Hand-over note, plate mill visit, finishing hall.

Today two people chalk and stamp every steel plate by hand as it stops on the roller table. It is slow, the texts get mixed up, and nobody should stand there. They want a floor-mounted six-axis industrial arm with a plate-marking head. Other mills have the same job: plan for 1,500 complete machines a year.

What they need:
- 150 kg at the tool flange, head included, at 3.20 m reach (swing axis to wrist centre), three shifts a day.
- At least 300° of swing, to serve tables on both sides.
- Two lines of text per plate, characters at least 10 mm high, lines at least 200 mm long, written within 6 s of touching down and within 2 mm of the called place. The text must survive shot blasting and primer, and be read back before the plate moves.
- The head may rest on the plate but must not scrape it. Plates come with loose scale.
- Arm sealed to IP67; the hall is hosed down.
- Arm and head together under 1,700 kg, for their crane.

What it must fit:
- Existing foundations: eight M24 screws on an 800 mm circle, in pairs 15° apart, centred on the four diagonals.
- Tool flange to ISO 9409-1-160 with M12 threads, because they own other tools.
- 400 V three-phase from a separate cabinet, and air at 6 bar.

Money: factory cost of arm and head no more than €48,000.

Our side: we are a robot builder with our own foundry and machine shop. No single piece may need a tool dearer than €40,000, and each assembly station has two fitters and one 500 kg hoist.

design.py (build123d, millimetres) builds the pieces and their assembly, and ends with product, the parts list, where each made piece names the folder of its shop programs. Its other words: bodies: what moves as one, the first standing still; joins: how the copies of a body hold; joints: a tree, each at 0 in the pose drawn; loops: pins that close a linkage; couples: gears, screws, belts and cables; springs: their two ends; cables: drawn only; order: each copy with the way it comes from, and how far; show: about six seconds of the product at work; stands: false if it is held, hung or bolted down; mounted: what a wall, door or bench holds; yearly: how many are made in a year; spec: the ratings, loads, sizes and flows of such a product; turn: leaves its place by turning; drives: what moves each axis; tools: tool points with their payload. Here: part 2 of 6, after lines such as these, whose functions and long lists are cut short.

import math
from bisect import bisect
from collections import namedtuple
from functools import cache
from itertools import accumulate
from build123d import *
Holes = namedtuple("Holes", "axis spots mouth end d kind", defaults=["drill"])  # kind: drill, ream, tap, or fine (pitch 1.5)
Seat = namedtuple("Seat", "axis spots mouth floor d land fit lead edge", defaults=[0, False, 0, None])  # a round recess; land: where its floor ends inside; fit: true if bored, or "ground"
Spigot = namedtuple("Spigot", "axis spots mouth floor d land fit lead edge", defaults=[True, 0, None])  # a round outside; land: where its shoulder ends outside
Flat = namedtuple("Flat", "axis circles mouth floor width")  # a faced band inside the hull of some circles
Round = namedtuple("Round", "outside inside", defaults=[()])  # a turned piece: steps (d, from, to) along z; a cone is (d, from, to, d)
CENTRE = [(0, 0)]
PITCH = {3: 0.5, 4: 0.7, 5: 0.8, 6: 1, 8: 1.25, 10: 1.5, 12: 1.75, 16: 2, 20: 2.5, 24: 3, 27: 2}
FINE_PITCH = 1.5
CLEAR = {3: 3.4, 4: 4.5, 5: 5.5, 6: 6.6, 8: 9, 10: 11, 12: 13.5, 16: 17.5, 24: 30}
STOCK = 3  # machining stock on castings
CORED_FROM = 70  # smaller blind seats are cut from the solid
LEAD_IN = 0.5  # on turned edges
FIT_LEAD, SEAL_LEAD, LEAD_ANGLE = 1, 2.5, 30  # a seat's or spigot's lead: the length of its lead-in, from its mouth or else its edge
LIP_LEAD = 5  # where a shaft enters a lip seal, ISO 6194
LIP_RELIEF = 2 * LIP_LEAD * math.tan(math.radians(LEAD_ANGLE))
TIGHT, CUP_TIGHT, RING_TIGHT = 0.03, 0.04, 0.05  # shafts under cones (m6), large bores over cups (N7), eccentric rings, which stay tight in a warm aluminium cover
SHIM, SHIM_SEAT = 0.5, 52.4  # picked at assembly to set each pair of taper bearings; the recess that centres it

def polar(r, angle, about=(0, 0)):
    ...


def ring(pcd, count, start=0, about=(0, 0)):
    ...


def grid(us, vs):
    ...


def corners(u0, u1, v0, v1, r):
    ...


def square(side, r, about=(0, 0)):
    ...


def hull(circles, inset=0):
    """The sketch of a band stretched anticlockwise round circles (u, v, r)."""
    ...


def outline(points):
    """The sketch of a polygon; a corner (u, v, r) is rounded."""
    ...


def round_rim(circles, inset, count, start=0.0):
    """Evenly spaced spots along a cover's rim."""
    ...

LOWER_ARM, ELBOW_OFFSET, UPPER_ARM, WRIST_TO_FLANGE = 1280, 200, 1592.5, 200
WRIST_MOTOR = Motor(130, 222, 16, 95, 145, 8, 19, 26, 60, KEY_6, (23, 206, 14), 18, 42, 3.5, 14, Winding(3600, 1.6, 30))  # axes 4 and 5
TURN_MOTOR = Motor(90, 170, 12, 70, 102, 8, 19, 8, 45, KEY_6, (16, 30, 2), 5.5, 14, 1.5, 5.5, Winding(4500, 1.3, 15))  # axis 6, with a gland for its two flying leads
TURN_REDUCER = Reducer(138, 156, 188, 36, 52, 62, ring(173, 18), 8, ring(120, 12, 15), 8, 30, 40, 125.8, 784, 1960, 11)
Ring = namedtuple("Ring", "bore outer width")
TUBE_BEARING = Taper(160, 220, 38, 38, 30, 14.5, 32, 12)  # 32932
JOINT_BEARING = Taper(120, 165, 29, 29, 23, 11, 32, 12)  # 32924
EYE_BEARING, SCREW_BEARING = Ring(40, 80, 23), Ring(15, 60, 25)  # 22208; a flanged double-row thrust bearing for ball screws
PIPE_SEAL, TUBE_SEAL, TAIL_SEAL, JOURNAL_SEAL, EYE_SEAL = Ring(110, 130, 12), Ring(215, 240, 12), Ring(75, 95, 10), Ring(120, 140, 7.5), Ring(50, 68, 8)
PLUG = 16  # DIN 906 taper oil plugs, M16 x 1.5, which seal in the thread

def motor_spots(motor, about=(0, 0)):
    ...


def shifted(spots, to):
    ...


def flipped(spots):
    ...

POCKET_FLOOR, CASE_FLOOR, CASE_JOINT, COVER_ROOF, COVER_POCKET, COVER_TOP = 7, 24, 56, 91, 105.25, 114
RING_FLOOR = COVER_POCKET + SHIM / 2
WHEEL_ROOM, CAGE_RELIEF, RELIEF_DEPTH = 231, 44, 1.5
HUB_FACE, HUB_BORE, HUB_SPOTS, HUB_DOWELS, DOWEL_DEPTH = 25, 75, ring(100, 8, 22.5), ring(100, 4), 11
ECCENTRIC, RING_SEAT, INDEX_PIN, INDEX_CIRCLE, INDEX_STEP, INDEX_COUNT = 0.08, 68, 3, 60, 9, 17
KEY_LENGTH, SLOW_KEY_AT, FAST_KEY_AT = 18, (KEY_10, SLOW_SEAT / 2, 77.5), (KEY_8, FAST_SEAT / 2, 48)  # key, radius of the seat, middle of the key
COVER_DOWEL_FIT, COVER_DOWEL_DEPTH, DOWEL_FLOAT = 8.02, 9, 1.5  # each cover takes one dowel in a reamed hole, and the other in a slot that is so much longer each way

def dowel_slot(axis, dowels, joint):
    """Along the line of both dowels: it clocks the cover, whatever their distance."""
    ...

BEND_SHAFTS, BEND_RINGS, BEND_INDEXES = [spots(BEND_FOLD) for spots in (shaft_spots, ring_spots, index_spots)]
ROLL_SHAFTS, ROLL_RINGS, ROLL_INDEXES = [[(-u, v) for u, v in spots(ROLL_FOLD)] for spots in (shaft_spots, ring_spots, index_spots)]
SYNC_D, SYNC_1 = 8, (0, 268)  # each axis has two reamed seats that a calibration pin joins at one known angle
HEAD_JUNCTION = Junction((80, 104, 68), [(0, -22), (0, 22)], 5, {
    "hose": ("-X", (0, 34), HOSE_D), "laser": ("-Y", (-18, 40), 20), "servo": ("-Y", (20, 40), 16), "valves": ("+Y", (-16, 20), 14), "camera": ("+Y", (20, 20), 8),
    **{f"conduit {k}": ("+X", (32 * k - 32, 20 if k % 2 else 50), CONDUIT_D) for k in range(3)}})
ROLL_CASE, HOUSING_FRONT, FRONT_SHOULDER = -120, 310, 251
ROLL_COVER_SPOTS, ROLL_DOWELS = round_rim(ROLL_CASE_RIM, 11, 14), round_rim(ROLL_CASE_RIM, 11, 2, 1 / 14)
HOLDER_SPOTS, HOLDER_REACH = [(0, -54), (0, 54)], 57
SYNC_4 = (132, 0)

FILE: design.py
ROLL_COVER_HOLES = {
    "screws": Holes("X", ROLL_COVER_SPOTS, ROLL_CASE - CASE_JOINT - 24, ROLL_CASE - CASE_JOINT, CLEAR[8]),
    "dowel": Holes("X", ROLL_DOWELS[:1], ROLL_CASE - CASE_JOINT, ROLL_CASE - CASE_JOINT - COVER_DOWEL_DEPTH, COVER_DOWEL_FIT, "ream"),
    "index pins": Holes("X", ROLL_INDEXES, ROLL_CASE - RING_FLOOR, ROLL_CASE - RING_FLOOR - INDEX_PIN, INDEX_PIN, "ream"),
    "oil": Holes("X", [(120, 70), (95, -105)], ROLL_CASE - COVER_TOP, ROLL_CASE - COVER_ROOF + 4, PLUG, "fine")}
TUBE_TAIL, TUBE_END, WRIST_REAR = -232, 720, -517.5
FLANGE_D, FLANGE_PILOT, FLANGE_SPOTS = 232, 160, ring(204, 12, 15)
TUBE = [(0, TUBE_TAIL - STOCK), (81, TUBE_TAIL - STOCK), (81, -149), (126, -148), (126, -108), (116, -98, 10), (116, 221, 20), (166, 246), (166, 285), (221, 286), (221, 311), (200, 318, 6),
        (200, 330, 100), (194, 590, 200), (176, 655, 60), (176, 692, 5), (FLANGE_D, 692), (FLANGE_D, TUBE_END + STOCK), (0, TUBE_END + STOCK)]
TUBE_CORE = [(0, TUBE_TAIL - 73), (54, TUBE_TAIL - 70), (54, -100, 20), (88, -70, 20), (88, 231, 20), (132, 269, 20), (132, 294, 20), (180, 328, 20), (175, 580, 100), (152, 655, 60), (152, TUBE_END + 30), (0, TUBE_END + 30)]
HATCH = [(385, 0, 16), (422, -44, 20), (525, -44, 20), (550, 0, 16), (525, 44, 20), (422, 44, 20)]
HATCH_PAD, HATCH_FACE = [(528, 0, 30), (512, 26, 26), (432, 26, 26), (404, 0, 26), (432, -26, 26), (512, -26, 26)], -102
HATCH_OPENING, HATCH_SPOTS = corners(425, 515, -28, 28, 20), grid((410, 530), (-15, 15))
TUBE_PAD_SPOTS, TUBE_PAD_FACE, TUBE_BOSSES = [(606, 0), (628, 0)], -100, grid((650,), (-54, 54))
TUBE_CUTS = {
    "flange face": Seat("X", CENTRE, TUBE_END + STOCK, TUBE_END, FLANGE_D + 8, 140),
    "flange pilot": Seat("X", CENTRE, TUBE_END, TUBE_END - 6, FLANGE_PILOT, 140, True),
    "tail end": Seat("X", CENTRE, TUBE_TAIL - STOCK, TUBE_TAIL, 90, 48),
    "tail": Spigot("X", CENTRE, TUBE_TAIL, ROLL_CASE - HUB_FACE, HUB_BORE, 132, "ground", SEAL_LEAD),
    "rear seat": Spigot("X", CENTRE, ROLL_CASE - HUB_FACE, -100, JOINT_BEARING.bore + TIGHT, 132, "ground", FIT_LEAD),
    "front seat": Spigot("X", CENTRE, 240, FRONT_SHOULDER + TUBE_BEARING.width, TUBE_BEARING.bore + TIGHT, 228, "ground"),
    "seal land": Spigot("X", CENTRE, FRONT_SHOULDER + TUBE_BEARING.width, HOUSING_FRONT + 4, TUBE_SEAL.bore, 230, "ground", LIP_LEAD),
    "hatch face": Flat("Y", [(u, v, r + 3) for u, v, r in HATCH_PAD], HATCH_FACE - STOCK, HATCH_FACE, 55)}
TUBE_HOLES = {
    "flange": Holes("X", FLANGE_SPOTS, TUBE_END, 692, CLEAR[12]),
    "wheel": Holes("X", HUB_SPOTS, ROLL_CASE - HUB_FACE, ROLL_CASE - HUB_FACE + 18, 10, "tap"),
    "dowels": Holes("X", HUB_DOWELS, ROLL_CASE - HUB_FACE, ROLL_CASE - HUB_FACE + DOWEL_DEPTH, 10),
    "pad": Holes("Y", TUBE_PAD_SPOTS, TUBE_PAD_FACE, TUBE_PAD_FACE + 8, 6, "tap"),
    "sync": Holes("X", [SYNC_4], HOUSING_FRONT + 28, HOUSING_FRONT + 8, SYNC_D, "ream"),
    "hatch": Holes("Y", HATCH_SPOTS, HATCH_FACE, HATCH_FACE + 11, 6, "tap")}
EXTENSION_END = UPPER_ARM + WRIST_REAR
EXTENSION = [(0, TUBE_END - 8), (166, TUBE_END - 8), (166, TUBE_END - STOCK), (FLANGE_D, TUBE_END - STOCK), (FLANGE_D, 752, 8), (196, 758, 6), (190, 774, 6), (172, 780, 8),
             (170, EXTENSION_END - 28, 6), (FLANGE_D, EXTENSION_END - 28), (FLANGE_D, EXTENSION_END + STOCK), (166, EXTENSION_END + STOCK), (166, EXTENSION_END + 8), (0, EXTENSION_END + 8)]
EXTENSION_BORE = 152
EXTENSION_CUTS = {
    "rear end": Seat("X", CENTRE, TUBE_END - 8, TUBE_END - 5, 174, 140),
    "rear pilot": Spigot("X", CENTRE, TUBE_END - 5, TUBE_END, FLANGE_PILOT - 0.15, FLANGE_D + 6, True, FIT_LEAD),
    "front end": Seat("X", CENTRE, EXTENSION_END + 8, EXTENSION_END + 5, 174, 140),
    "front pilot": Spigot("X", CENTRE, EXTENSION_END + 5, EXTENSION_END, FLANGE_PILOT - 0.15, FLANGE_D + 6, True, FIT_LEAD)}
EXTENSION_HOLES = {"tube": Holes("X", FLANGE_SPOTS, TUBE_END, TUBE_END + 25, 12, "tap"), "wrist": Holes("X", FLANGE_SPOTS, EXTENSION_END, EXTENSION_END - 28, CLEAR[12])}

# ------------------------------------------------------------------ wrist, from its centre
BEND_CASE, CHEEK, CHEEK_BOSS, CABLE_JOINT, TILT_HALF = -84, 101, 72, 136, 67
BEARING_FLOOR = HUB_FACE - BEND_CASE - JOINT_BEARING.width
COLLAR_TOP, GREASE_SEAL = 124, Ring(140, 165, 12)  # the cable side's bearing is greased for life between two seals
COUPLER_AT, COUPLER_FOOT, COUPLER_SPOTS, COUPLER_LENGTH, COUPLER_LEVEL = (-240, -73), CHEEK + 18, [(10, 22), (45, 22)], 110, 150
SYNC_5, SYNC_5_SPAN, SYNC_5_BEND = (118, 0), (CHEEK - 2, CHEEK + 20), -30  # a lug on the cheek's nose; the tilt housing's seat comes under it at this angle
PLUG_ROOM, PLUG_FLOOR = corners(-262, -166, -30, 30, 12), CHEEK - 1  # sunk into the cable cheek: 7 mm of room under the 30 mm nut of motor 5's plug
GEAR_CHEEK = [(0, 0, 142), (-135, 0, 137), (-345, 0, 100), (-135, 0, 137)]
GEAR_RIM, CABLE_RIM = 19, 13  # thick enough to feed the screws' bosses as the casting freezes
FEED_RIB, FEED_RIB_WIDTH = [(-506, -94), (-440, -100), (-380, -100), (-380, BEND_CASE + STOCK), (-440, BEND_CASE + STOCK), (-470, -76), (-506, -76)], 40  # inside, it feeds motor 5's pad from the flange
COVER_CROWN = [(0, 0, 72), (-135, 0, 63), (-345, 0, 46), (-135, 0, 63)]
CABLE_CHEEK = [(0, 0, 112), (-375, 40, 68), (-375, -40, 68)]
WRIST_ROWS = [(-500, -98, 98, -98, 98, 2), (-455, -108, 108, -97, 97, 2.8), (-400, -122, 122, -100, 100, 6), (-320, -124, 124, -102, 102, 6), (-228, -124, 124, -100, 100, 6)]
WRIST_ROOM = [(-488, -70, 70, -70, 70, 2), (-470, -88, 88, -84, 84, 2.3), (-430, -96, 96, -86, 86, 3.4), (-400, -96, 96, -88, 88, 4.5), (-320, -96, 96, -90, 90, 5), (-243, -92, 92, -89, 89, 5)]
WRIST_BUFFERS, WRIST_BUFFER_FACE = [(0, -70), (0, 70)], -221
BEND_COVER_SPOTS, BEND_DOWELS = round_rim(GEAR_CHEEK, 14, 24), round_rim(GEAR_CHEEK, 14, 2, 3.5 / 12)
CABLE_COVER_SPOTS = round_rim(CABLE_CHEEK, 10, 12)
WRIST_CUTS = {
    "cover face": Flat("Y", [(u, v, r + 2) for u, v, r in GEAR_CHEEK], BEND_CASE - CASE_JOINT - STOCK, BEND_CASE - CASE_JOINT, 32),
    "wheel room": Seat("Y", CENTRE, BEND_CASE - CASE_JOINT, BEND_CASE - CASE_FLOOR, WHEEL_ROOM, 156),
    "gear side bore": Seat("Y", CENTRE, BEND_CASE - CASE_FLOOR, -BEARING_FLOOR, JOINT_BEARING.outer - CUP_TIGHT, 128, "ground", FIT_LEAD),
    "seal bore": Seat("Y", CENTRE, -BEARING_FLOOR, 1 + STOCK - CHEEK_BOSS, JOURNAL_SEAL.outer, 134, True, FIT_LEAD),
    "shaft pockets": Seat("Y", BEND_RINGS, BEND_CASE - CASE_FLOOR, BEND_CASE - POCKET_FLOOR, RING_SEAT, 0, True, FIT_LEAD),
    "cage reliefs": Seat("Y", BEND_RINGS, BEND_CASE - POCKET_FLOOR, BEND_CASE - POCKET_FLOOR + RELIEF_DEPTH, CAGE_RELIEF),
    "cable cover face": Flat("Y", [(u, v, r + 2) for u, v, r in CABLE_CHEEK], CABLE_JOINT + STOCK, CABLE_JOINT, 30),
    "cable side bore": Seat("Y", CENTRE, COLLAR_TOP, BEARING_FLOOR, JOINT_BEARING.outer - CUP_TIGHT, 128, "ground", FIT_LEAD),
    "cable side seal bore": Seat("Y", CENTRE, BEARING_FLOOR, CHEEK_BOSS - STOCK - 1, JOURNAL_SEAL.outer, 134, True, FIT_LEAD),
    "motor face": Flat("Y", square(134, 12, BEND_SHAFTS[3]), BEND_CASE + STOCK, BEND_CASE, 50),
    "motor pilot": Seat("Y", BEND_SHAFTS[3:], BEND_CASE, BEND_CASE - 5, WRIST_MOTOR.pilot, 44, True, FIT_LEAD),
    "flange face": Seat("X", CENTRE, WRIST_REAR - STOCK, WRIST_REAR, FLANGE_D + 8, 130),
    "flange pilot": Seat("X", CENTRE, WRIST_REAR, WRIST_REAR + 6, FLANGE_PILOT, 130, True)}
FORK = Seat("Y", CENTRE, -CHEEK_BOSS, CHEEK_BOSS, 190)  # the cheeks' inner faces
WRIST_HOLES = {
    "flange": Holes("X", FLANGE_SPOTS, WRIST_REAR, WRIST_REAR + 25, 12, "tap"),
    "gear cover": Holes("Y", BEND_COVER_SPOTS, BEND_CASE - CASE_JOINT, BEND_CASE - CASE_JOINT + 19, 8, "tap"),
    "dowels": Holes("Y", BEND_DOWELS, BEND_CASE - CASE_JOINT, BEND_CASE - CASE_JOINT + 12, 8, "ream"),
    "cable cover": Holes("Y", CABLE_COVER_SPOTS, CABLE_JOINT, CABLE_JOINT - 13, 6, "tap"),
    "motor 5": Holes("Y", motor_spots(WRIST_MOTOR, BEND_SHAFTS[3]), BEND_CASE, BEND_CASE - 16, 8, "tap"),
    "index pins": Holes("Y", BEND_INDEXES, BEND_CASE - POCKET_FLOOR, BEND_CASE - POCKET_FLOOR + INDEX_PIN, INDEX_PIN, "ream"),
    "coupler": Holes("Y", shifted(COUPLER_SPOTS, COUPLER_AT), COUPLER_FOOT, COUPLER_FOOT - 10, 5, "tap"),
    "sync": Holes("Y", [SYNC_5], *SYNC_5_SPAN[::-1], SYNC_D, "ream"),
    "buffers": Holes("X", WRIST_BUFFERS, WRIST_BUFFER_FACE, WRIST_BUFFER_FACE - 11, 8, "tap")}
COVER_BOSSES, COVER_WALL = [((0, 0), 126), ((-156, 0), 84)], 8
COVER_KIDNEY = [(-266, 18, 12), (-296, 4, 13), (-284, -30, 9)]
BEND_COVER_CUTS = {
    "joint face": Flat("Y", [(u, v, r + 2) for u, v, r in GEAR_CHEEK], BEND_CASE - CASE_JOINT + STOCK, BEND_CASE - CASE_JOINT, 32),
    "shaft pockets": Seat("Y", BEND_RINGS, BEND_CASE - COVER_ROOF, BEND_CASE - RING_FLOOR, RING_SEAT, 0, True, FIT_LEAD),
    "shim seats": Seat("Y", BEND_RINGS, BEND_CASE - RING_FLOOR, BEND_CASE - COVER_POCKET - SHIM, SHIM_SEAT),
    "cage reliefs": Seat("Y", BEND_RINGS, BEND_CASE - COVER_POCKET - SHIM, BEND_CASE - COVER_POCKET - RELIEF_DEPTH, CAGE_RELIEF),
    "screw wells": Seat("Y", BEND_COVER_SPOTS, BEND_CASE - COVER_TOP + 14, BEND_CASE - CASE_JOINT - 19, 19),
    "filler well": Seat("Y", [(-206, 40)], BEND_CASE - COVER_TOP - 3, BEND_CASE - COVER_TOP + 3, 26),
    "drain well": Seat("Y", [(-48, -102)], BEND_CASE - COVER_TOP + 4, BEND_CASE - CASE_JOINT - 30, 24)}
BEND_COVER_SLOT = dowel_slot("Y", BEND_DOWELS, BEND_CASE - CASE_JOINT)
BEND_COVER_HOLES = {
    "screws": Holes("Y", BEND_COVER_SPOTS, BEND_CASE - CASE_JOINT - 19, BEND_CASE - CASE_JOINT, CLEAR[8]),
    "index pins": Holes("Y", BEND_INDEXES, BEND_CASE - RING_FLOOR, BEND_CASE - RING_FLOOR - INDEX_PIN, INDEX_PIN, "ream"),
    "dowel": Holes("Y", BEND_DOWELS[:1], BEND_CASE - CASE_JOINT, BEND_CASE - CASE_JOINT - COVER_DOWEL_DEPTH, COVER_DOWEL_FIT, "ream"),
    **{name: Holes("Y", well.spots, well.floor, well.floor + 24, PLUG, "fine") for name in ("filler", "drain") for well in [BEND_COVER_CUTS[f"{name} well"]]},
    "brackets": Holes("Y", grid((-105,), (-40, 40)) + grid((-172,), (-20, 20)), BEND_CASE - COVER_TOP - 3, BEND_CASE - COVER_TOP + 10, 6, "tap")}
CABLE_COVER_CUTS = {
    "joint face": Flat("Y", [(u, v, r + 2) for u, v, r in CABLE_CHEEK], CABLE_JOINT - STOCK, CABLE_JOINT, 26),
    "screw wells": Seat("Y", CABLE_COVER_SPOTS, CABLE_JOINT + 38, CABLE_JOINT + 15, 13)}
CABLE_COVER_HOLES = Holes("Y", CABLE_COVER_SPOTS, CABLE_JOINT + 15, CABLE_JOINT, CLEAR[6])
JOURNAL_END, JOURNAL_TOP = HUB_FACE - BEND_CASE, COLLAR_TOP + 3
# The seals' lands are hardened and plunge-ground; the inner ones lie at the foot of h11, so that a cone passes over them without touching
JOURNAL_LAND, JOURNAL_SEAT = JOURNAL_SEAL.bore - 0.2, JOINT_BEARING.bore + TIGHT
JOURNAL = [(HUB_BORE - 0.05, TILT_HALF - 4, TILT_HALF), (JOURNAL_LAND - LIP_RELIEF, TILT_HALF, TILT_HALF + LIP_LEAD, JOURNAL_LAND), (JOURNAL_LAND, TILT_HALF + LIP_LEAD, BEARING_FLOOR),
           (JOURNAL_LAND, BEARING_FLOOR, BEARING_FLOOR + FIT_LEAD, JOURNAL_SEAT)]
GEAR_JOURNAL = Round([*JOURNAL, (JOURNAL_SEAT, BEARING_FLOOR + FIT_LEAD, JOURNAL_END), (HUB_BORE, JOURNAL_END, JOURNAL_END + 12)], [(64, TILT_HALF - 4, JOURNAL_END + 5)])

CABLE_JOURNAL = Round([*JOURNAL, (JOURNAL_SEAT, BEARING_FLOOR + FIT_LEAD, JOURNAL_END + SHIM), (GREASE_SEAL.bore, JOURNAL_END + SHIM, JOURNAL_TOP - LIP_LEAD),
                       (GREASE_SEAL.bore, JOURNAL_TOP - LIP_LEAD, JOURNAL_TOP, GREASE_SEAL.bore - LIP_RELIEF)], [(64, TILT_HALF - 4, CHEEK_BOSS), (72, CHEEK_BOSS, JOURNAL_TOP)])
# Motor 6 has two high-flex leads, one for power and brake and one for its resolver, rated to bend at 7.5 diameters in motion. Laced into a flat band,
# they wind onto a drum on the cable journal as axis 5 turns, and what unwinds lies in a bow toward the cover's rear
Lead = namedtuple("Lead", "d level aside")  # aside: how far off the middle of the coupler's outlet and the motor's gland
BAND = [Lead(8, 148, -3), Lead(6, 155, 4)]
BAND_LOOP = [(-135, -77), (-78, -83), (-13, -91), (43, -75), (76, -42), (86, 8), (63, 56), (16, 82), (-37, 85), (-99, 83),
             (-154, 60), (-177, 22), (-173, -23), (-144, -57), (-68, -76), (17, -77)]
DRUM_D, DRUM_WALL, DRUM_FLOOR, DRUM_TOP, DRUM_FLANGE, DRUM_PILOT, DRUM_ARC = 124, 2.5, 15, 37.5, 172, 5, (7, 304)  # from the journal's face; the leads turn in through the gap in the arc
BAND_RADIUS, BAND_WRAP = (DRUM_D + BAND[0].d) / 2, [(77, 104), (75, 73), (71, 41)]
LEAD_CLAMP_ANGLE, LEAD_CLAMP_FOOT, LEAD_CLAMP_HALF = -135, 2, 6
CURL_RADIUS, CURL_TURN = 32, 135  # behind the clamp the leads don't flex
DRUM_FEET_RADIUS, DRUM_FEET_ANGLES = 52, (0, 135, 270)  # the first foot's screw also holds the clamp
DRUM_FEET = [polar(DRUM_FEET_RADIUS, angle) for angle in DRUM_FEET_ANGLES]
DRUM_SLEEVE = Round([(9, 0, DRUM_FLOOR), (12.5, DRUM_FLOOR, DRUM_FLOOR + 1.5)], [(CLEAR[6], 0, DRUM_FLOOR + 1.5)])
DRUM_HOLES = Holes("Z", [polar(DRUM_FEET_RADIUS, LEAD_CLAMP_ANGLE + angle) for angle in DRUM_FEET_ANGLES], JOURNAL_TOP, TILT_HALF, CLEAR[6])
GEAR_JOURNAL_HOLES = Holes("Z", HUB_SPOTS, JOURNAL_END, TILT_HALF, CLEAR[10])
GEAR_JOURNAL_DOWELS = Holes("Z", HUB_DOWELS, JOURNAL_END, TILT_HALF, 10)
CABLE_JOURNAL_HOLES = Holes("Z", HUB_SPOTS, JOURNAL_TOP, TILT_HALF, CLEAR[10])
TILT_REAR, MOTOR_6_FACE, DISC_FACE, HOOD_END = -66, 30, 170, -165
TILT_FRONT = DISC_FACE - TURN_REDUCER.back
HOOD_SPOTS, TILT_BOSS, JOURNAL_FACE = grid((-56, 56), (-56, 56)), TILT_HALF + STOCK, 128
SYNC_5_ARM, SYNC_5_TOP = polar(SYNC_5[0], SYNC_5_BEND), 95
SYNC_6, SYNC_6_TURN = 86.5, 15  # the pin passes the housing's ring and the reducer's flange, between two screws, into the disc at this angle of axis 6
TILT_CUTS = {
    "reducer face": Seat("X", CENTRE, TILT_FRONT + STOCK, TILT_FRONT, 198, 140),
    "reducer bore": Seat("X", CENTRE, TILT_FRONT, TILT_FRONT - 11, TURN_REDUCER.body, 112, "ground", SEAL_LEAD),
    "hood face": Flat("X", square(144, 24), TILT_REAR - STOCK, TILT_REAR, 30),
    "motor face": Flat("X", square(97, 11), MOTOR_6_FACE - STOCK, MOTOR_6_FACE, 34),
    "motor pilot": Seat("X", CENTRE, MOTOR_6_FACE, MOTOR_6_FACE + 3, TURN_MOTOR.pilot, 36, True, FIT_LEAD),
    "gear side face": Seat("Y", CENTRE, -TILT_BOSS, -TILT_HALF, JOURNAL_FACE),
    "gear side pilot": Seat("Y", CENTRE, -TILT_HALF, 5 - TILT_HALF, HUB_BORE, 0, True, FIT_LEAD),
    "cable side face": Seat("Y", CENTRE, TILT_BOSS, TILT_HALF, JOURNAL_FACE, 40),
    "cable side pilot": Seat("Y", CENTRE, TILT_HALF, TILT_HALF - 5, HUB_BORE, 40, True, FIT_LEAD)}
TILT_HOLES = {
    "reducer 6": Holes("X", TURN_REDUCER.case_spots, TILT_FRONT, TILT_FRONT - 18, 8, "tap"),
    "motor 6": Holes("X", motor_spots(TURN_MOTOR), MOTOR_6_FACE, MOTOR_6_FACE + 16, 8, "tap"),
    "hood": Holes("X", HOOD_SPOTS, TILT_REAR, TILT_REAR + 13, 6, "tap"),
    **{f"{name} journal, {kind}": Holes("Y", [(x, z) for x, z in HUB_SPOTS if (x > MOTOR_6_FACE) == (kind == "blind")], side * TILT_HALF, side * (TILT_HALF - depth), 10, "tap")
       for name, side in (("gear", -1), ("cable", 1)) for kind, depth in (("blind", 19), ("through", 25))},
    "dowels": Holes("Y", HUB_DOWELS, -TILT_HALF, DOWEL_DEPTH - TILT_HALF, 10),
    "lead drum": Holes("Y", flipped(DRUM_HOLES.spots), TILT_HALF, TILT_HALF - 15, 6, "tap"),
    "spares": Holes("Z", [(71, 40), (71, -40)], 69, 60, 6, "tap"),
    "sync 5": Holes("Y", [SYNC_5_ARM], SYNC_5_TOP, SYNC_5_TOP - 12, SYNC_D, "ream"),
    "sync 6": Holes("X", [(0, -SYNC_6)], TILT_FRONT, 97, SYNC_D, "ream"),
    "oil": Holes("Z", [(78, 0)], 74, 50, PLUG, "fine"),
    "oil drain": Holes("Z", [(78, 0)], -74, -50, PLUG, "fine")}
HOOD_CUTS = {"joint face": Flat("X", square(144, 24), TILT_REAR + STOCK, TILT_REAR, 32), "screw wells": Seat("X", HOOD_SPOTS, HOOD_END, TILT_REAR - 50, 24)}
HOOD_HOLES = Holes("X", HOOD_SPOTS, TILT_REAR - 50, TILT_REAR, CLEAR[6])
HOOD_SPARE = Holes("Z", [(-110, -34)], 68, 62, 6, "tap")
# tool flange ISO 9409-1-160-11-M12: pilot 100 H7, dowel hole 12 H7
DISC_THICK, TOOL_PILOT, TOOL_SPOTS = WRIST_TO_FLANGE - DISC_FACE, 100, ring(160, 12)
TOOL_DISC = Round([(200, 0, 20), (200, 20, DISC_THICK + 4, 164)], [(TOOL_PILOT, 0, 8), (96, 8, DISC_THICK), (TURN_REDUCER.carrier + 0.04, DISC_THICK, DISC_THICK + 4)])
DISC_WELLS = Seat("Z", TURN_REDUCER.out_spots, 0, 17, 14.5)
DISC_HOLES = {"carrier": Holes("Z", TURN_REDUCER.out_spots, 17, DISC_THICK, CLEAR[8]), "tool": Holes("Z", TOOL_SPOTS[1:], 0, 19, 12, "tap"), "dowel": Holes("Z", TOOL_SPOTS[:1], 0, 14, 12, "ream"),
              "sync": Holes("Z", [polar(SYNC_6, 180 + SYNC_6_TURN)], 0, DISC_THICK + 4, SYNC_D, "ream")}

# ------------------------------------------------------------------ marking head: carrier and cross slide, from the tool flange
# The post's head lies captive between flange and tool disc, and a 6 mm fillet weld runs round its 96 seat
STEM_FLANGE = Round([(200, -14, 0)], [(96.1, -14, -7), (110.5, -7, 0)])
STEM_HOLES = {"screws": Holes("Z", TOOL_SPOTS[1::2], -14, 0, CLEAR[12]), "dowel": Holes("Z", TOOL_SPOTS[:1], 0, -7, 12.02, "ream")}
BLOCK_TOP, BLOCK_FOOT, PLATE_THICK = -207, -410, 20
STEM_D, POST_SPOTS, POST_FOOT, CROSS_PIN, CROSS_PIN_LEVEL = 64, ring(42, 4, 45), BLOCK_TOP - 70, (16, 100), BLOCK_TOP - 28
STEM_POST = Round([(STEM_D, POST_FOOT, -40), (STEM_D, -40, -20, 96), (96, -20, -7), (110, -7, 0), (TOOL_PILOT - 0.08, 0, 6)])
STEM_WAIST = [(STEM_D + 2, -74.5), (52, -64, 20), (52, -26, 26), (96, -20)]
STEM_POST_HOLES = {"screws": Holes("Z", POST_SPOTS, POST_FOOT, POST_FOOT + 24, 10, "tap"), "pin": Holes("Y", [(0, CROSS_PIN_LEVEL)], STEM_D / 2, -STEM_D / 2, CROSS_PIN[0]),
                   "tommy bar": Holes("Y", [(0, -186)], STEM_D / 2, -STEM_D / 2, 12)}
OUTRIGGER_LEVEL, OUTRIGGER_THICK, OUTRIGGER_REACH = -90, 15, 390
OUTRIGGER = [(-OUTRIGGER_REACH, -20, 4), (-70, -20, 30), (-30, -42, 20), (25, -42, 20), (43, -16, 8), (64, -16, 3), (64, 16, 3), (43, 16, 8), (25, 42, 20), (-30, 42, 20), (-70, 20, 30), (-OUTRIGGER_REACH, 20, 4)]
OUTRIGGER_SLIT, HANGER_SPOTS = 7, grid((PLATE_THICK / 2 - OUTRIGGER_REACH,), (-11, 11))
OUTRIGGER_HOLES = {"hanger": Holes("Z", HANGER_SPOTS, OUTRIGGER_THICK, 0, CLEAR[6]), "pinch": Holes("Y", [(54, 7.5)], -16, -OUTRIGGER_SLIT / 2, CLEAR[6]), "pinch thread": Holes("Y", [(54, 7.5)], OUTRIGGER_SLIT / 2, 19, 6, "tap")}
HANGER, HOLDER_DROP = [(-20, 0), (20, 0), (20, -42, 8), (64, -42, 4), (64, -70, 4), (-64, -70, 4), (-64, -42, 4), (-20, -42, 8)], 56
HANGER_HOLES = {"outrigger": Holes("Y", [(y, PLATE_THICK / 2) for x, y in HANGER_SPOTS], 0, -18, 6, "tap"), "holder": Holes("Z", [(v, -HOLDER_DROP) for u, v in HOLDER_SPOTS], PLATE_THICK, 0, 8, "tap")}
BLOCK, BLOCK_SPOTS = corners(-98, 98, -75, 75, 12), grid((-84, 84), (-61, 61))
CYLINDER_LEVEL, CYLINDER_FACE, CYLINDER_SIDE, CYLINDER_LENGTH, SHIFT_STROKE = -382, -150, 142, 200, 40
CYLINDER_SPOTS = grid((-55, 55), (-55, 55))  # ISO 15552, bore 125: collar 60, rod end M27 x 2 x 54, its shoulder 65 from the face
# The rod's nut floats under a flange on the carrier block, so the rails alone guide the slide
ROD_FACE, ROD_FLOAT, ROD_NUT_D, ROD_NUT_FLATS, ROD_NUT_COLLAR = -72, 1, 34, 41, 6
COUPLING, COUPLING_THICK, COUPLING_SPOTS = corners(-42, 42, -25, 25, 10), 12, [(-33, 0), (33, 0)]
BLOCK_CUTS = {"foot face": Flat("Z", corners(-101, 101, -78, 78, 12), BLOCK_FOOT - STOCK, BLOCK_FOOT, 44), "top face": Flat("Z", BLOCK, BLOCK_TOP + STOCK, BLOCK_TOP, 75),
              "socket": Seat("Z", CENTRE, BLOCK_TOP, POST_FOOT, STEM_D + 0.04, 0, True, FIT_LEAD), "rod face": Flat("Y", corners(-45, 45, CYLINDER_LEVEL - 32, CYLINDER_LEVEL + 28, 12), -76, ROD_FACE, 30),
              "nut room": Seat("Y", [(0, CYLINDER_LEVEL)], ROD_FACE, -30, ROD_NUT_D + 2 * ROD_FLOAT)}
BLOCK_HOLES = {"stem": Holes("Z", POST_SPOTS, POST_FOOT, POST_FOOT - 20, CLEAR[10]), "pin": Holes("Y", [(0, CROSS_PIN_LEVEL)], 73, -73, CROSS_PIN[0]),
               "plate": Holes("Z", BLOCK_SPOTS, BLOCK_FOOT, BLOCK_FOOT + 24, 10, "tap"), "coupling": Holes("Y", shifted(COUPLING_SPOTS, (0, CYLINDER_LEVEL)), ROD_FACE, ROD_FACE + 20, 8, "tap")}
RAIL_HEIGHT, RAIL_PITCH, RUNNER_SPOTS = 30, 60, grid((-18, 18), (-16, 16))  # profile rail 20
SHIFT_RAIL, SHIFT_RAILS_AT, SHIFT_RUNNERS_AT = 260, grid((-162, 162), (14,)), grid((-162, 162), (-38, 42))
RUNNER_LEVEL = BLOCK_FOOT - PLATE_THICK
SLIDE_TOP = RUNNER_LEVEL - RAIL_HEIGHT
SLIDE_UNDER = SLIDE_TOP - PLATE_THICK
VALVES_AT, VALVE_SPOTS = (-119, -5), [(0, -35), (0, 35)]
RUNNER_PLATE = corners(-188, 188, -78, 84, 6)


def rail_spots(length):
    count = (length - 20) // RAIL_PITCH + 1
    return [(RAIL_PITCH * (k - (count - 1) / 2), 0) for k in range(count)]


RUNNER_PLATE_HOLES = {
    "block": Holes("Z", BLOCK_SPOTS, BLOCK_FOOT, RUNNER_LEVEL, CLEAR[10]),
    "runners": Holes("Z", [(x + v, y + u) for x, y in SHIFT_RUNNERS_AT for u, v in RUNNER_SPOTS], BLOCK_FOOT, RUNNER_LEVEL, CLEAR[5]),
    "valves": Holes("Z", shifted(VALVE_SPOTS, VALVES_AT), BLOCK_FOOT, RUNNER_LEVEL, CLEAR[6]),
    "spares": Holes("Y", grid((-162, -132, -110), (BLOCK_FOOT - PLATE_THICK / 2,)), -78, -68, 8, "tap")}
SLIDE_FRONT, STANDS_X, STAND_SPOTS = -117, (-130, 130), (-80, 80)
SLIDE_HALF = [(85, CYLINDER_FACE + PLATE_THICK, 3), (85, SLIDE_FRONT, 8), (185, SLIDE_FRONT, 6), (185, 150, 6)]  # a tongue reaches the cylinder plate
SLIDE_PLATE = SLIDE_HALF + [(-x, y, r) for x, y, r in SLIDE_HALF[::-1]]
SLIDE_WINDOW, THRUST_SPOTS = corners(-108, 108, -22, 122, 20), grid((-73, -16, 16, 73), (SLIDE_TOP - PLATE_THICK / 2,))
RIB, RIBS_X, RIB_SPAN, RIB_SPOTS = 25, (-42, 42), (-160, -30), (-100, -45)
SLIDE_PLATE_HOLES = {
    "rails": Holes("Z", [(x, y + u) for x, y in SHIFT_RAILS_AT for u, v in rail_spots(SHIFT_RAIL)], SLIDE_TOP, SLIDE_TOP - 13, 5, "tap"),
    "stands": Holes("Z", grid(STANDS_X, STAND_SPOTS), SLIDE_TOP, SLIDE_UNDER, CLEAR[8]),
    "ribs": Holes("Z", grid(RIBS_X, RIB_SPOTS), SLIDE_TOP, SLIDE_UNDER, CLEAR[8]),
    "spares": Holes("Y", grid((-174, -150, -122, -100), (SLIDE_TOP - PLATE_THICK / 2,)), SLIDE_FRONT, SLIDE_FRONT + 10, 8, "tap"),
    "thrust": Holes("Y", THRUST_SPOTS, CYLINDER_FACE + PLATE_THICK, CYLINDER_FACE + PLATE_THICK + 18, 8, "tap")}
BRACKET_LEVEL = SLIDE_UNDER - RIB
RIB_HOLES = Holes("Z", grid((0,), RIB_SPOTS), RIB / 2, -RIB / 2, CLEAR[8])
BRACKET_FOOT, BRACKET_SPOTS = corners(-92, 92, -162, -28, 4), grid((-75, 0, 75), (CYLINDER_FACE + PLATE_THICK / 2,))
BRACKET_WINDOWS = [corners(-24, 24, y, y + 30, 8) for y in (-110, -70)]
BRACKET_FOOT_HOLES = {"ribs": Holes("Z", grid(RIBS_X, RIB_SPOTS), BRACKET_LEVEL, BRACKET_LEVEL - 18, 8, "tap"), "plate": Holes("Z", BRACKET_SPOTS, BRACKET_LEVEL, BRACKET_LEVEL - RIB, CLEAR[8])}
PLATE_DROP = BRACKET_LEVEL - CYLINDER_LEVEL
CYLINDER_PLATE = [(-92, PLATE_DROP), *[p for x in RIBS_X for p in ((x - 14, PLATE_DROP), (x - 14, PLATE_DROP + 42, 8), (x + 14, PLATE_DROP + 42, 8), (x + 14, PLATE_DROP))], (92, PLATE_DROP), (92, 40, 10), (72, 72, 8), (-72, 72, 8), (-92, 40, 10)]
CYLINDER_PLATE_HOLES = {"cylinder": Holes("Z", CYLINDER_SPOTS, PLATE_THICK, 0, CLEAR[12]), "thrust": Holes("Z", shifted(THRUST_SPOTS, (0, -CYLINDER_LEVEL)), PLATE_THICK, 0, CLEAR[8]),
                        "foot": Holes("Y", [(x, PLATE_THICK / 2) for x, y in BRACKET_SPOTS], PLATE_DROP, PLATE_DROP + 19, 8, "tap")}
CYLINDER_PILOT, CYLINDER_WELLS = 60, Seat("Z", CYLINDER_SPOTS, 0, 12, 20)

# ------------------------------------------------------------------ marking head: box, from the middle of its underside
BOX_AT, BOX_HEIGHT, BOX_HALF, BOX_LEFT, BOX_RIGHT, DECK_THICK, PANEL = (0, -10, -1012), 400, 153, -408, 360, 8, 1.5
STAND_HEIGHT = SLIDE_UNDER - BOX_AT[2] - BOX_HEIGHT
STAND_WINDOW = [(-92, 108, 8), (0, 44, 8), (92, 108, 8)]
STAND = [(-102, 0), (102, 0), (102, STAND_HEIGHT), (-102, STAND_HEIGHT)]
STAND_HOLES = {"deck": Holes("Y", grid(STAND_SPOTS, (PLATE_THICK / 2,)), 0, 20, 8, "tap"), "slide": Holes("Y", grid(STAND_SPOTS, (PLATE_THICK / 2,)), STAND_HEIGHT, STAND_HEIGHT - 17, 8, "tap")}
SquareTube = namedtuple("SquareTube", "side wall corner length")
POST, MAST = SquareTube(30, 4, 6, BOX_HEIGHT - 2 * DECK_THICK), SquareTube(40, 5, 7.5, 380)
POSTS_X, POST_Y, PANEL_LEVELS = (BOX_LEFT + POST.side / 2, -24, BOX_RIGHT - POST.side / 2), BOX_HALF - POST.side / 2, (26, 374)
POST_HOLES = {axis: Holes(axis, [(0, z - DECK_THICK) for z in PANEL_LEVELS], -POST.side / 2, POST.wall - POST.side / 2, 4, "tap") for axis in "XY"}
MAST_AT, JUNCTION_LEVEL, CAMERA_ARM_SPOTS = (172, MAST.side / 2 - BOX_HALF), 345, grid((-7, 7), (112, 148))
MAST_HOLES = Holes("Y", shifted(HEAD_JUNCTION.spots, (0, JUNCTION_LEVEL)) + CAMERA_ARM_SPOTS, -MAST.side / 2, MAST.wall - MAST.side / 2, 5, "tap")
CAMERA_ARM_THICK, CAMERA_ARM = 8, [(-20, 98, 4), (355, 108, 4), (355, 280, 4), (275, 280, 4), (275, 235), (150, 162), (-20, 162, 4)]
CAMERA_WINDOW, CAMERA_AT, UNIT_SPOTS = corners(275, 342, 122, 182, 4), (315, 240), [(-25, 0), (25, 0)]
CAMERA_ARM_HOLES = Holes("Z", CAMERA_ARM_SPOTS + shifted(UNIT_SPOTS, CAMERA_AT), CAMERA_ARM_THICK, 0, CLEAR[5])
LEG, LEG_LENGTH, WORK_LEVEL, BALL_TRAVEL = 30, 62, -93, 3  # five sprung balls roll on the plate, and the soles stay clear of it
SOLE = WORK_LEVEL + BALL_TRAVEL
PROBE_TIP = SOLE + 2  # the soles are the hard stop, so the probe never touches
LEFT_LEGS, RIGHT_LEGS, PROBE_LEG = [(-388, -133), (-388, 10)], [(160, -133), (335, -125), (335, 125)], (-190, -133)
SCREW_AT, TRAVERSE_RAIL, TRAVERSE_RAILS_Y, TRAVERSE, SCREW_LEAD = (-65, 112), 500, (-65, 85), 175, 20
# The traverse is built on a milled bed, which stands on three points of the welded frame
BED_WASHER, BED_SPOTS = Ring(10.5, 20, 2), [(-350, -90), (-350, 90), (295, 50)]
BED, BED_UNDER, MARKER_SLOT = corners(BOX_LEFT, 325, -114, 112, 4), DECK_THICK + BED_WASHER.width, corners(-256, 256, -39, 59, 10)
BED_TOP = BED_UNDER + PLATE_THICK
BED_SEAT = BED_TOP - 2
END_BRACKETS_X, BRACKET_THICK, BRACKET_FEET, BRACKET_ROWS, GEARBOX_SPOTS = (BOX_LEFT, 285), 40, (-25, 25), (10, 30), grid((-24, 24), (-24, 24))
END_BRACKET = [(-40, BED_SEAT - SCREW_AT[1]), (40, BED_SEAT - SCREW_AT[1]), (40, 40, 8), (-40, 40, 8)]
BRACKET_BORE, BRACKET_SEAT, BEARING_SPOTS, BUFFER_SPOT = 28, Seat("Z", CENTRE, 0, 6, 32, 0, True, FIT_LEAD), ring(46, 3, 90), (0, -46)
END_BRACKET_HOLES = {"gearbox": Holes("Z", GEARBOX_SPOTS, BRACKET_THICK, 0, CLEAR[6]), "bearing": Holes("Z", BEARING_SPOTS, BRACKET_THICK, BRACKET_THICK - 18, 6, "tap"),
                     "buffer": Holes("Z", [BUFFER_SPOT], BRACKET_THICK, 0, 8, "tap"), "feet": Holes("Y", grid(BRACKET_FEET, BRACKET_ROWS), END_BRACKET[0][1], END_BRACKET[0][1] + 22, 8, "tap")}
BRACKET_BED_SPOTS = [(x + row, SCREW_AT[0] + y) for x in END_BRACKETS_X for y, row in grid(BRACKET_FEET, BRACKET_ROWS)]
# The front rail and both brackets are set against the front flanks of their seats
BED_SEATS = {**{f"rail seat {k + 1}": Flat("Z", corners(-260, 260, y - 10 - 2 * k, y + 12, 8), BED_TOP, BED_SEAT, 12) for k, y in enumerate(TRAVERSE_RAILS_Y)},
             **{f"bracket seat {k + 1}": Flat("Z", corners(x - 10, x + BRACKET_THICK + 10, SCREW_AT[0] - 40, SCREW_AT[0] + 42, 8), BED_TOP, BED_SEAT, 30) for k, x in enumerate(END_BRACKETS_X)}}
BED_WELLS = Seat("Z", BRACKET_BED_SPOTS, BED_UNDER, BED_UNDER + 8, 15)
BED_HOLES = {"rails": Holes("Z", [(u, y) for y in TRAVERSE_RAILS_Y for u, v in rail_spots(TRAVERSE_RAIL)], BED_SEAT, BED_SEAT - 13, 5, "tap"),
             "brackets": Holes("Z", BRACKET_BED_SPOTS, BED_SEAT, BED_WELLS.floor, CLEAR[8]), "deck": Holes("Z", BED_SPOTS, BED_TOP, BED_UNDER, 10, "tap")}
STAND_DECK_SPOTS = [(x, y - BOX_AT[1]) for x, y in grid(STANDS_X, STAND_SPOTS)]
DECK_OUTLINE = corners(BOX_LEFT, BOX_RIGHT, -BOX_HALF, BOX_HALF, 4)
TOP_WINDOWS = [corners(-372, -152, -100, 100, 20), corners(-108, 108, -100, 100, 20), corners(200, 328, -100, 100, 20)]
BOTTOM_WINDOW, HEAD_EARTH_AT = corners(-330, 275, -104, 104, 20), (340, 10)
BOTTOM_DECK_HOLES = Holes("Z", [HEAD_EARTH_AT], DECK_THICK, 0, 5, "tap")
SADDLE_UNDER, SADDLE_TOP, NUT_BRACKET_X = BED_SEAT + RAIL_HEIGHT, BED_SEAT + RAIL_HEIGHT + 15, 68
SADDLE = [(-183, -82, 4), (-82, -82, 10), (-82, -102, 6), (100, -102, 6), (100, 109, 6), (-82, 109, 6), (-82, -48, 10), (-183, -48, 4)]  # its ends meet the buffers
# Seven pins in a slanted row strike seven lines of dots in one pass: characters of 5 x 7 dots, 12 high
PIN_PITCH, DOT_PITCH, PINS_AT, PIN_STANDOFF = 19, 2, (0, 10), 6
PIN_SPOTS, PIN_BLOCK_SPOTS = shifted([(PIN_PITCH * k, DOT_PITCH * k) for k in range(-3, 4)], PINS_AT), shifted(grid((-52, 52), (-33, 33)), PINS_AT)
PIN_VALVES, PIN_VALVES_HIGH, PIN_VALVE_SPOTS = corners(-68, 68, -10, 30, 6), 50, [(-47.5, 24), (47.5, -4)]
PIN_AIR_INLET, PIN_VALVE_PLUG = Holes("Z", [(20, 10)], SADDLE_UNDER + PIN_VALVES_HIGH, SADDLE_UNDER + PIN_VALVES_HIGH - 11, 12, "fine"), (-15, 10)
SADDLE_HOLES = {
    "runners": Holes("Z", [s for y in TRAVERSE_RAILS_Y for s in shifted(RUNNER_SPOTS, (0, y))], SADDLE_TOP, SADDLE_UNDER, CLEAR[5]),
    "block": Holes("Z", PIN_BLOCK_SPOTS, SADDLE_TOP, SADDLE_UNDER, CLEAR[8]),
    "nut bracket": Holes("Z", [(NUT_BRACKET_X + PLATE_THICK / 2, SCREW_AT[0] + y) for y in BRACKET_FEET], SADDLE_TOP, SADDLE_UNDER, CLEAR[8])}
NUT_D, NUT_SPOTS = 36, ring(48, 4, 45)
NUT_BRACKET = [(-36, SADDLE_TOP - SCREW_AT[1]), (36, SADDLE_TOP - SCREW_AT[1]), (36, 32, 8), (-36, 32, 8)]
NUT_BRACKET_HOLES = {"nut": Holes("Z", NUT_SPOTS, PLATE_THICK, 7, 5, "tap"), "feet": Holes("Y", grid(BRACKET_FEET, (PLATE_THICK / 2,)), NUT_BRACKET[0][1], NUT_BRACKET[0][1] + 19, 8, "tap")}
PIN_BLOCK = (140, 90, 120)
PIN_BLOCK_UNDER = SADDLE_UNDER - PIN_BLOCK[2]
PIN_BLOCK_HOLES = {
    "saddle": Holes("Z", PIN_BLOCK_SPOTS, SADDLE_UNDER, SADDLE_UNDER - 19, 8, "tap"), "cartridges": Holes("Z", PIN_SPOTS, PIN_BLOCK_UNDER, PIN_BLOCK_UNDER + 48, 12, "fine"),
    "valves": Holes("Z", PIN_VALVE_SPOTS, SADDLE_UNDER, SADDLE_UNDER - 13, 5, "tap"), "air": Holes("Z", PIN_SPOTS, SADDLE_UNDER, PIN_BLOCK_UNDER + 53, 7)}
SHOE, SHOE_THICK, SHOE_PADS, SHOE_SENSORS = corners(-505, -370, -153, 30, 6), 12, [(-475, -120), (-475, -58)], [(-430, -118), (-430, -30)]
SHOE_WINDOWS = [corners(x - 10, x + 10, y - 15, y + 15, 6) for x, y in SHOE_SENSORS]  # the edge sensors look down through these
SHOE_HOLES = {"legs": Holes("Z", LEFT_LEGS, -LEG_LENGTH, -LEG_LENGTH - SHOE_THICK, CLEAR[8]), "pads": Holes("Z", SHOE_PADS, -LEG_LENGTH, -LEG_LENGTH - SHOE_THICK, 8, "tap"),
              "sensors": Holes("Z", [(x, y + u) for x, y in SHOE_SENSORS for u, v in UNIT_SPOTS], -LEG_LENGTH, -LEG_LENGTH - SHOE_THICK, CLEAR[5])}
BALL_SEAT = -LEG_LENGTH - SHOE_THICK
FOOT = Round([(58, SOLE, BALL_SEAT), (58, BALL_SEAT, -LEG_LENGTH, 36)], [(30, SOLE, BALL_SEAT), (CLEAR[8], BALL_SEAT, -LEG_LENGTH)])
SHOE_PAD, PAD_WELL, PAD_HOLE = 60, Seat("Z", CENTRE, SOLE, SOLE + 9, 16), Holes("Z", CENTRE, SOLE + 9, BALL_SEAT, CLEAR[8])
LEG_HOLES = Holes("Z", CENTRE, -LEG_LENGTH, 20 - LEG_LENGTH, 8, "tap")
LONG_PANEL, END_PANEL, LASER_AT = corners(-410, 410, 0, BOX_HEIGHT, 2), corners(-BOX_HALF + 0.5, BOX_HALF - 0.5, 0, BOX_HEIGHT, 2), (-125, 92)
GROMMET_SPOTS, GROMMET_HOLE = grid((0, 40, 80), (70,)), 26
SERVO_LEAD_AT, SERVO_TIE_LEVELS = (-452, -113), (212, 234)
SERVO_TIE = [(*SERVO_LEAD_AT, 8), *square(80, 12, (SERVO_LEAD_AT[0], SCREW_AT[0]))]
BUNDLE, BUNDLE_LEVEL = [(176, -222, 10), (195, -226, 8), (213, -222, 9), (207, -204, 9), (188, -204, 9)], 485  # the five leads that come down beside the mast

# ------------------------------------------------------------------ faces of bought units
TERMINAL_MOUTH = (13.7, 0, 2.9)
RAIL_SEAT, SERVO_FOOT, CYLINDER_PORTS = 9, 88, [(0, 22), (0, CYLINDER_LENGTH - 20)]
ROD_COLLAR = -65
ROD_NUT_TOP, ROD_NUT_LENGTH = ROD_FACE - CYLINDER_FACE + ROD_COLLAR, 30
BEARING_X = END_BRACKETS_X[1] + BRACKET_THICK
LOCK_NUT_X = BEARING_X + SCREW_BEARING.width
LASER, CAMERA, EDGE_SENSOR = (150, 50, 36), (84, 100, 40), (66, 34, 52)
LASER_TIE_AT, LASER_TIE_SLOT = -60, 2  # a tie through a slot in the sensor's back carries the servo's lead
LASER_TIE = [(25.5, -39, 8), (LASER[2] - 3, -22, 3), (LASER[2] - 3, 22, 3), (LASER_TIE_SLOT + 0.3, 24.7, 0.5), (LASER_TIE_SLOT + 0.3, -24.7, 0.5)]
RUNNER_HOLES = Holes("Z", RUNNER_SPOTS, RAIL_HEIGHT, RAIL_HEIGHT - 7, 5, "tap")
CYLINDER_HOLES = Holes("Z", CYLINDER_SPOTS, 0, 24, 12, "tap")
VALVE_HOLES, VALVE_INLET = Holes("Z", VALVE_SPOTS, 0, 13, 6, "tap"), Holes("Z", [(0, -17)], 152, 140, 22, "fine")
FITTING_HEIGHT = 26
GEAR_MOTOR_HOLES = Holes("Z", GEARBOX_SPOTS, 0, -13, 6, "tap")
SENSOR_HOLES = Holes("Z", UNIT_SPOTS, 0, 11, 5, "tap")


# ================================================================== features
def point(axis, spot, along):
    u, v = spot
    return Vector({"X": (along, u, v), "Y": (u, along, v), "Z": (u, v, along)}[axis])


def plane(axis, along):
    return {"X": Plane.YZ.offset(along), "Y": Plane.XZ.offset(-along), "Z": Plane.XY.offset(along)}[axis]


def facing(axis, spot, along, way=1):
    """A place whose z points along the axis, or against it."""
    return Location(Plane(point(axis, spot, along), x_dir=plane(axis, 0).x_dir, z_dir=point(axis, (0, 0), way)))


def pad(axis, sketch, start, end, mode=Mode.ADD):
    extrude(plane(axis, start) * sketch, abs(end - start), dir=point(axis, (0, 0), end - start).normalized(), mode=mode)


def soft_pad(axis, sketch, start, end, radius, mode=Mode.ADD):
    """A pad whose two rims are rounded."""
    with BuildPart() as cushion:
        pad(axis, sketch, start, end)
        ends = cushion.faces().filter_by(plane(axis, 0))
        fillet([edge for face in ends for edge in face.edges()], radius)
    add(cushion.part, mode=mode)


def discs(d, spots=CENTRE):
    with BuildSketch() as circles:
        with Locations(*spots):
            Circle(d / 2)
    return circles.sketch


def boss(axis, d, start, end, spots=CENTRE, mode=Mode.ADD):
    pad(axis, discs(d, spots), start, end, mode)


def drafted(axis, levels, mode=Mode.ADD):
    """Straight slopes through sketches at levels (sketch, along)."""
    loft([plane(axis, along) * sketch for sketch, along in levels], ruled=True, mode=mode)


def revolved(axis, profile, spots):
    """A profile of (diameter, along) or (diameter, along, radius), revolved about each spot."""
    one = Solid.revolve(Plane.XZ * outline([(p[0] / 2, *p[1:]) for p in profile]).face(), 360, Axis.Z)
    return [facing(axis, spot, 0) * one for spot in spots]


def spun(axis, profile, spots=CENTRE, mode=Mode.ADD):
    add(revolved(axis, profile, spots), mode=mode)


def thread_pitch(holes):
    return {"tap": PITCH.get(holes.d), "fine": FINE_PITCH}.get(holes.kind)


def pilot_drill(holes):
    """Diameter and depth of the drill that goes first."""
    depth, pitch = abs(holes.end - holes.mouth), thread_pitch(holes)
    if pitch:
        return round(holes.d - pitch + 0.01, 1), depth + 3 * pitch
    return (round(holes.d) - (0.2 if holes.d < 13 else 0.5), depth + 1) if holes.kind == "ream" else (holes.d, depth + 0.5)


def drill(*tables):
    """Drilled, reamed and tapped holes, with their drill points."""
    cutters = []
    for holes in tables:
        way, (d, depth) = math.copysign(1, holes.end - holes.mouth), pilot_drill(holes)
        thread = [(holes.d, holes.end), (d, holes.end), (d, holes.mouth + way * depth)] if thread_pitch(holes) else [(holes.d, holes.mouth + way * depth)]
        cutters += revolved(holes.axis, [(0, holes.mouth), (holes.d, holes.mouth), *thread, (0, holes.mouth + way * (depth + 0.3 * d))], holes.spots)
    add(cutters, mode=Mode.SUBTRACT)


def is_cored(cut):
    return isinstance(cut, Seat) and (cut.d >= CORED_FROM or cut.land) and abs(cut.mouth - cut.floor) > 2 * STOCK


def core_out(cuts):
    """The large seats as they are cast, with their stock."""
    for seat in filter(is_cored, cuts.values()):
        out = math.copysign(STOCK, seat.mouth - seat.floor)
        boss(seat.axis, seat.d - 2 * STOCK, seat.floor + out, seat.mouth + 2 * out, seat.spots, Mode.SUBTRACT)


def led_in(cut):
    """The wall of a seat or spigot as corners (d, along), from its mouth to its floor."""
    if not cut.lead:
        return [(cut.d, cut.mouth), (cut.d, cut.floor)]
    edge = cut.mouth if cut.edge is None else cut.edge
    flared = cut.d + (2 if isinstance(cut, Seat) else -2) * cut.lead * math.tan(math.radians(LEAD_ANGLE))
    return list(dict.fromkeys([(flared, cut.mouth), (flared, edge), (cut.d, edge + math.copysign(cut.lead, cut.floor - cut.mouth)), (cut.d, cut.floor)]))


def machine(*cuts):
    """Faces, spigots and seats."""
    for cut in cuts:
        if isinstance(cut, Flat):
            pad(cut.axis, hull(cut.circles), cut.floor, cut.mouth, Mode.SUBTRACT)
        else:
            beyond = cut.land if isinstance(cut, Spigot) else 0
            spun(cut.axis, [(beyond, cut.mouth), *led_in(cut), (beyond, cut.floor)], cut.spots, Mode.SUBTRACT)


def contour(steps, side, ends=(True, True)):
    """Corners (d, z) of a turned outside (side 1) or inside (side -1), with a lead-in on each square edge."""
    points = []
    for k, (d, start, end, *cone) in enumerate(steps):
        last = cone[0] if cone else d
        before = side * (d - (steps[k - 1][3:] or steps[k - 1])[0]) > 2 * LEAD_IN if k else ends[0]
        after = side * (last - steps[k + 1][0]) > 2 * LEAD_IN if k + 1 < len(steps) else ends[1]
        points += [(d - 2 * side * LEAD_IN, start), (d, start + LEAD_IN)] if before and not cone else [(d, start)]
        points += [(last, end - LEAD_IN), (last - 2 * side * LEAD_IN, end)] if after and not cone else [(last, end)]
    return list(dict.fromkeys(points))


def bore_contour(blank):
    return contour(blank.inside, -1, (blank.inside[0][1] == blank.outside[0][1], blank.inside[-1][2] == blank.outside[-1][2]))


def turn(blank):
    outside = contour(blank.outside, 1)
    spun("Z", [(0, outside[0][1]), *outside, (0, outside[-1][1])])
    if blank.inside:
        inside = bore_contour(blank)
        spun("Z", [(0, inside[0][1]), *inside, (0, inside[-1][1])], mode=Mode.SUBTRACT)

@cache
def tooth_gaps(gear):
    """The sketch of what the hob takes: 20 degree involute, a tooth on +x."""
    pitch = gear.module * gear.teeth / 2
    base, root, tip = pitch * math.cos(math.radians(20)), pitch - 1.25 * gear.module, pitch + 1.1 * gear.module
    involute = lambda r: math.tan(math.acos(base / r)) - math.acos(base / r)
    half = lambda r: math.degrees((math.pi / 2 - gear.backlash) / gear.teeth + involute(pitch) - involute(max(r, base)))
    low = max(base, root)
    edges = []
    for k in range(gear.teeth):
        at, following = 360 * k / gear.teeth, 360 * (k + 1) / gear.teeth
        for side in (-1, 1):
            edges.append(Edge.make_three_point_arc(*[polar(r, at + side * half(r)) for r in (low, pitch, tip)]))
            if low > root:
                edges.append(Edge.make_line(polar(root, at + side * half(root)), polar(low, at + side * half(low))))
        edges.append(Edge.make_line(polar(tip, at - half(tip)), polar(tip, at + half(tip))))
        edges.append(Edge.make_line(polar(root, at + half(root)), polar(root, following - half(root))))
    return Face(Wire.make_circle(tip + gear.module), Wire.combine(edges, 1e-4))


def hob(gear):
    pad("Z", tooth_gaps(gear), gear.start, gear.end, Mode.SUBTRACT)


def block(x0, x1, y0, y1, z0, z1, mode=Mode.ADD):
    pad("Z", outline([(x0, y0), (x1, y0), (x1, y1), (x0, y1)]), z0, z1, mode)


def keyway_depth(bore, key):
    return bore / 2 + key.over + 0.3


def keyway(bore, key, start, end):
    block(0, keyway_depth(bore, key), -key.width / 2, key.width / 2, start, end, Mode.SUBTRACT)


def face_groove(bore, floor):
    """For an O-ring in the face z = 0."""
    spun("Z", [(bore - 1, 0), (bore + 7.2, 0), (bore + 7.2, floor), (bore - 1, floor)], mode=Mode.SUBTRACT)


def key_outline(key):
    with BuildSketch() as slot:
        SlotOverall(KEY_LENGTH, key.width, rotation=90)
    return slot.sketch


def keyseat(key, radius, middle):
    pad("X", Pos(0, middle) * key_outline(key), radius + key.over - key.height, radius + 1, Mode.SUBTRACT)


def cross_section(x, y0, y1, z0, z1, above, below, mid):
    """A rounded outline across X, widest at mid; above and below say how full its halves are (2 an ellipse, 6 nearly square)."""
    y, half, edges = (y0 + y1) / 2, (y1 - y0) / 2, []
    for high, power in ((z1 - mid, above), (z0 - mid, below)):
        lean = math.tan(math.radians(1.5)) * abs(high)
        turns = [k * math.pi / 400 for k in range(401)]
        rise = [abs(math.sin(t)) ** (2 / power) if 0 < k < 400 else 0 for k, t in enumerate(turns)]
        fine = [(x, y + (half - lean * r) * math.copysign(abs(math.cos(t)) ** (2 / power), math.cos(t)), mid + high * r) for t, r in zip(turns, rise)]
        run = [0, *accumulate(math.dist(a, b) for a, b in zip(fine, fine[1:]))]
        spots = [(bisect(run, s := run[-1] * k / 12) - 1, s) for k in range(1, 12)]
        points = [Vector(fine[0]), *(Vector(fine[i]) + (Vector(fine[i + 1]) - Vector(fine[i])) * ((s - run[i]) / (run[i + 1] - run[i])) for i, s in spots), Vector(fine[-1])]
        ways = [Vector(0, -lean, way * high).normalized() * (run[-1] / 12) for way in (1, -1)]
        edges.append(Edge.make_spline(points, ways, parameters=list(range(13)), scale=False))
    return Wire(edges)


def filled(row):
    n = row[5] if isinstance(row[5], tuple) else (row[5], row[5])
    return (*row[:5], *n, row[6] if len(row) > 6 else (row[3] + row[4]) / 2)


def evenly(rows, count):
    """Rows at even steps, on curves that pass through the given ones without overshoot."""
    steps = [math.hypot(b[0] - a[0], max(abs(v - u) for u, v in zip(a[1:5], b[1:5]))) for a, b in zip(rows, rows[1:])]
    rates = [[(v - u) / h for u, v in zip(a, b)] for a, b, h in zip(rows, rows[1:], steps)]
    slopes = [rates[0], *([2 * p * q / (p + q) if p * q > 0 else 0 for p, q in zip(a, b)] for a, b in zip(rates, rates[1:])), rates[-1]]
    for i in range(count):
        s, k = i * sum(steps) / (count - 1), 0
        while k < len(steps) - 1 and s > steps[k]:
            s, k = s - steps[k], k + 1
        t, h = s / steps[k], steps[k]
        yield [(1 + 2 * t) * (1 - t) ** 2 * a + t * (1 - t) ** 2 * h * p + t * t * (3 - 2 * t) * b + t * t * (t - 1) * h * q for a, b, p, q in zip(rows[k], rows[k + 1], slopes[k], slopes[k + 1])]


UPRIGHT = Plane(origin=(0, 0, 0), x_dir=(0, 0, 1), z_dir=(0, 1, 0))


def flowing(rows, at=Plane.XY, crown=0, count=16):
    """A smooth solid through rows (along, from, to, from, to, fullness); crown rounds its last end over that length."""
    rows = [filled(row) for row in rows]
    if crown:
        x, y0, y1, *rest = rows.pop()
        rows += [(x - crown * (1 - math.sqrt(1 - f * f)), (y0 + y1 - (y1 - y0) * f) / 2, (y0 + y1 + (y1 - y0) * f) / 2, *rest) for f in (1, 0.97, 0.87, 0.7, 0.5, 0.3)]
    return Solid.make_loft([at * cross_section(*row) for row in evenly(rows, count)])


def hub_end(row, way):
    """Half a turn of a link's end section about its joint."""
    half = (UPRIGHT * Face(cross_section(*filled(row)))).split(Plane.YZ)
    return Solid.revolve(half, 180, Axis((0, 0, row[0]), (0, way, 0)))
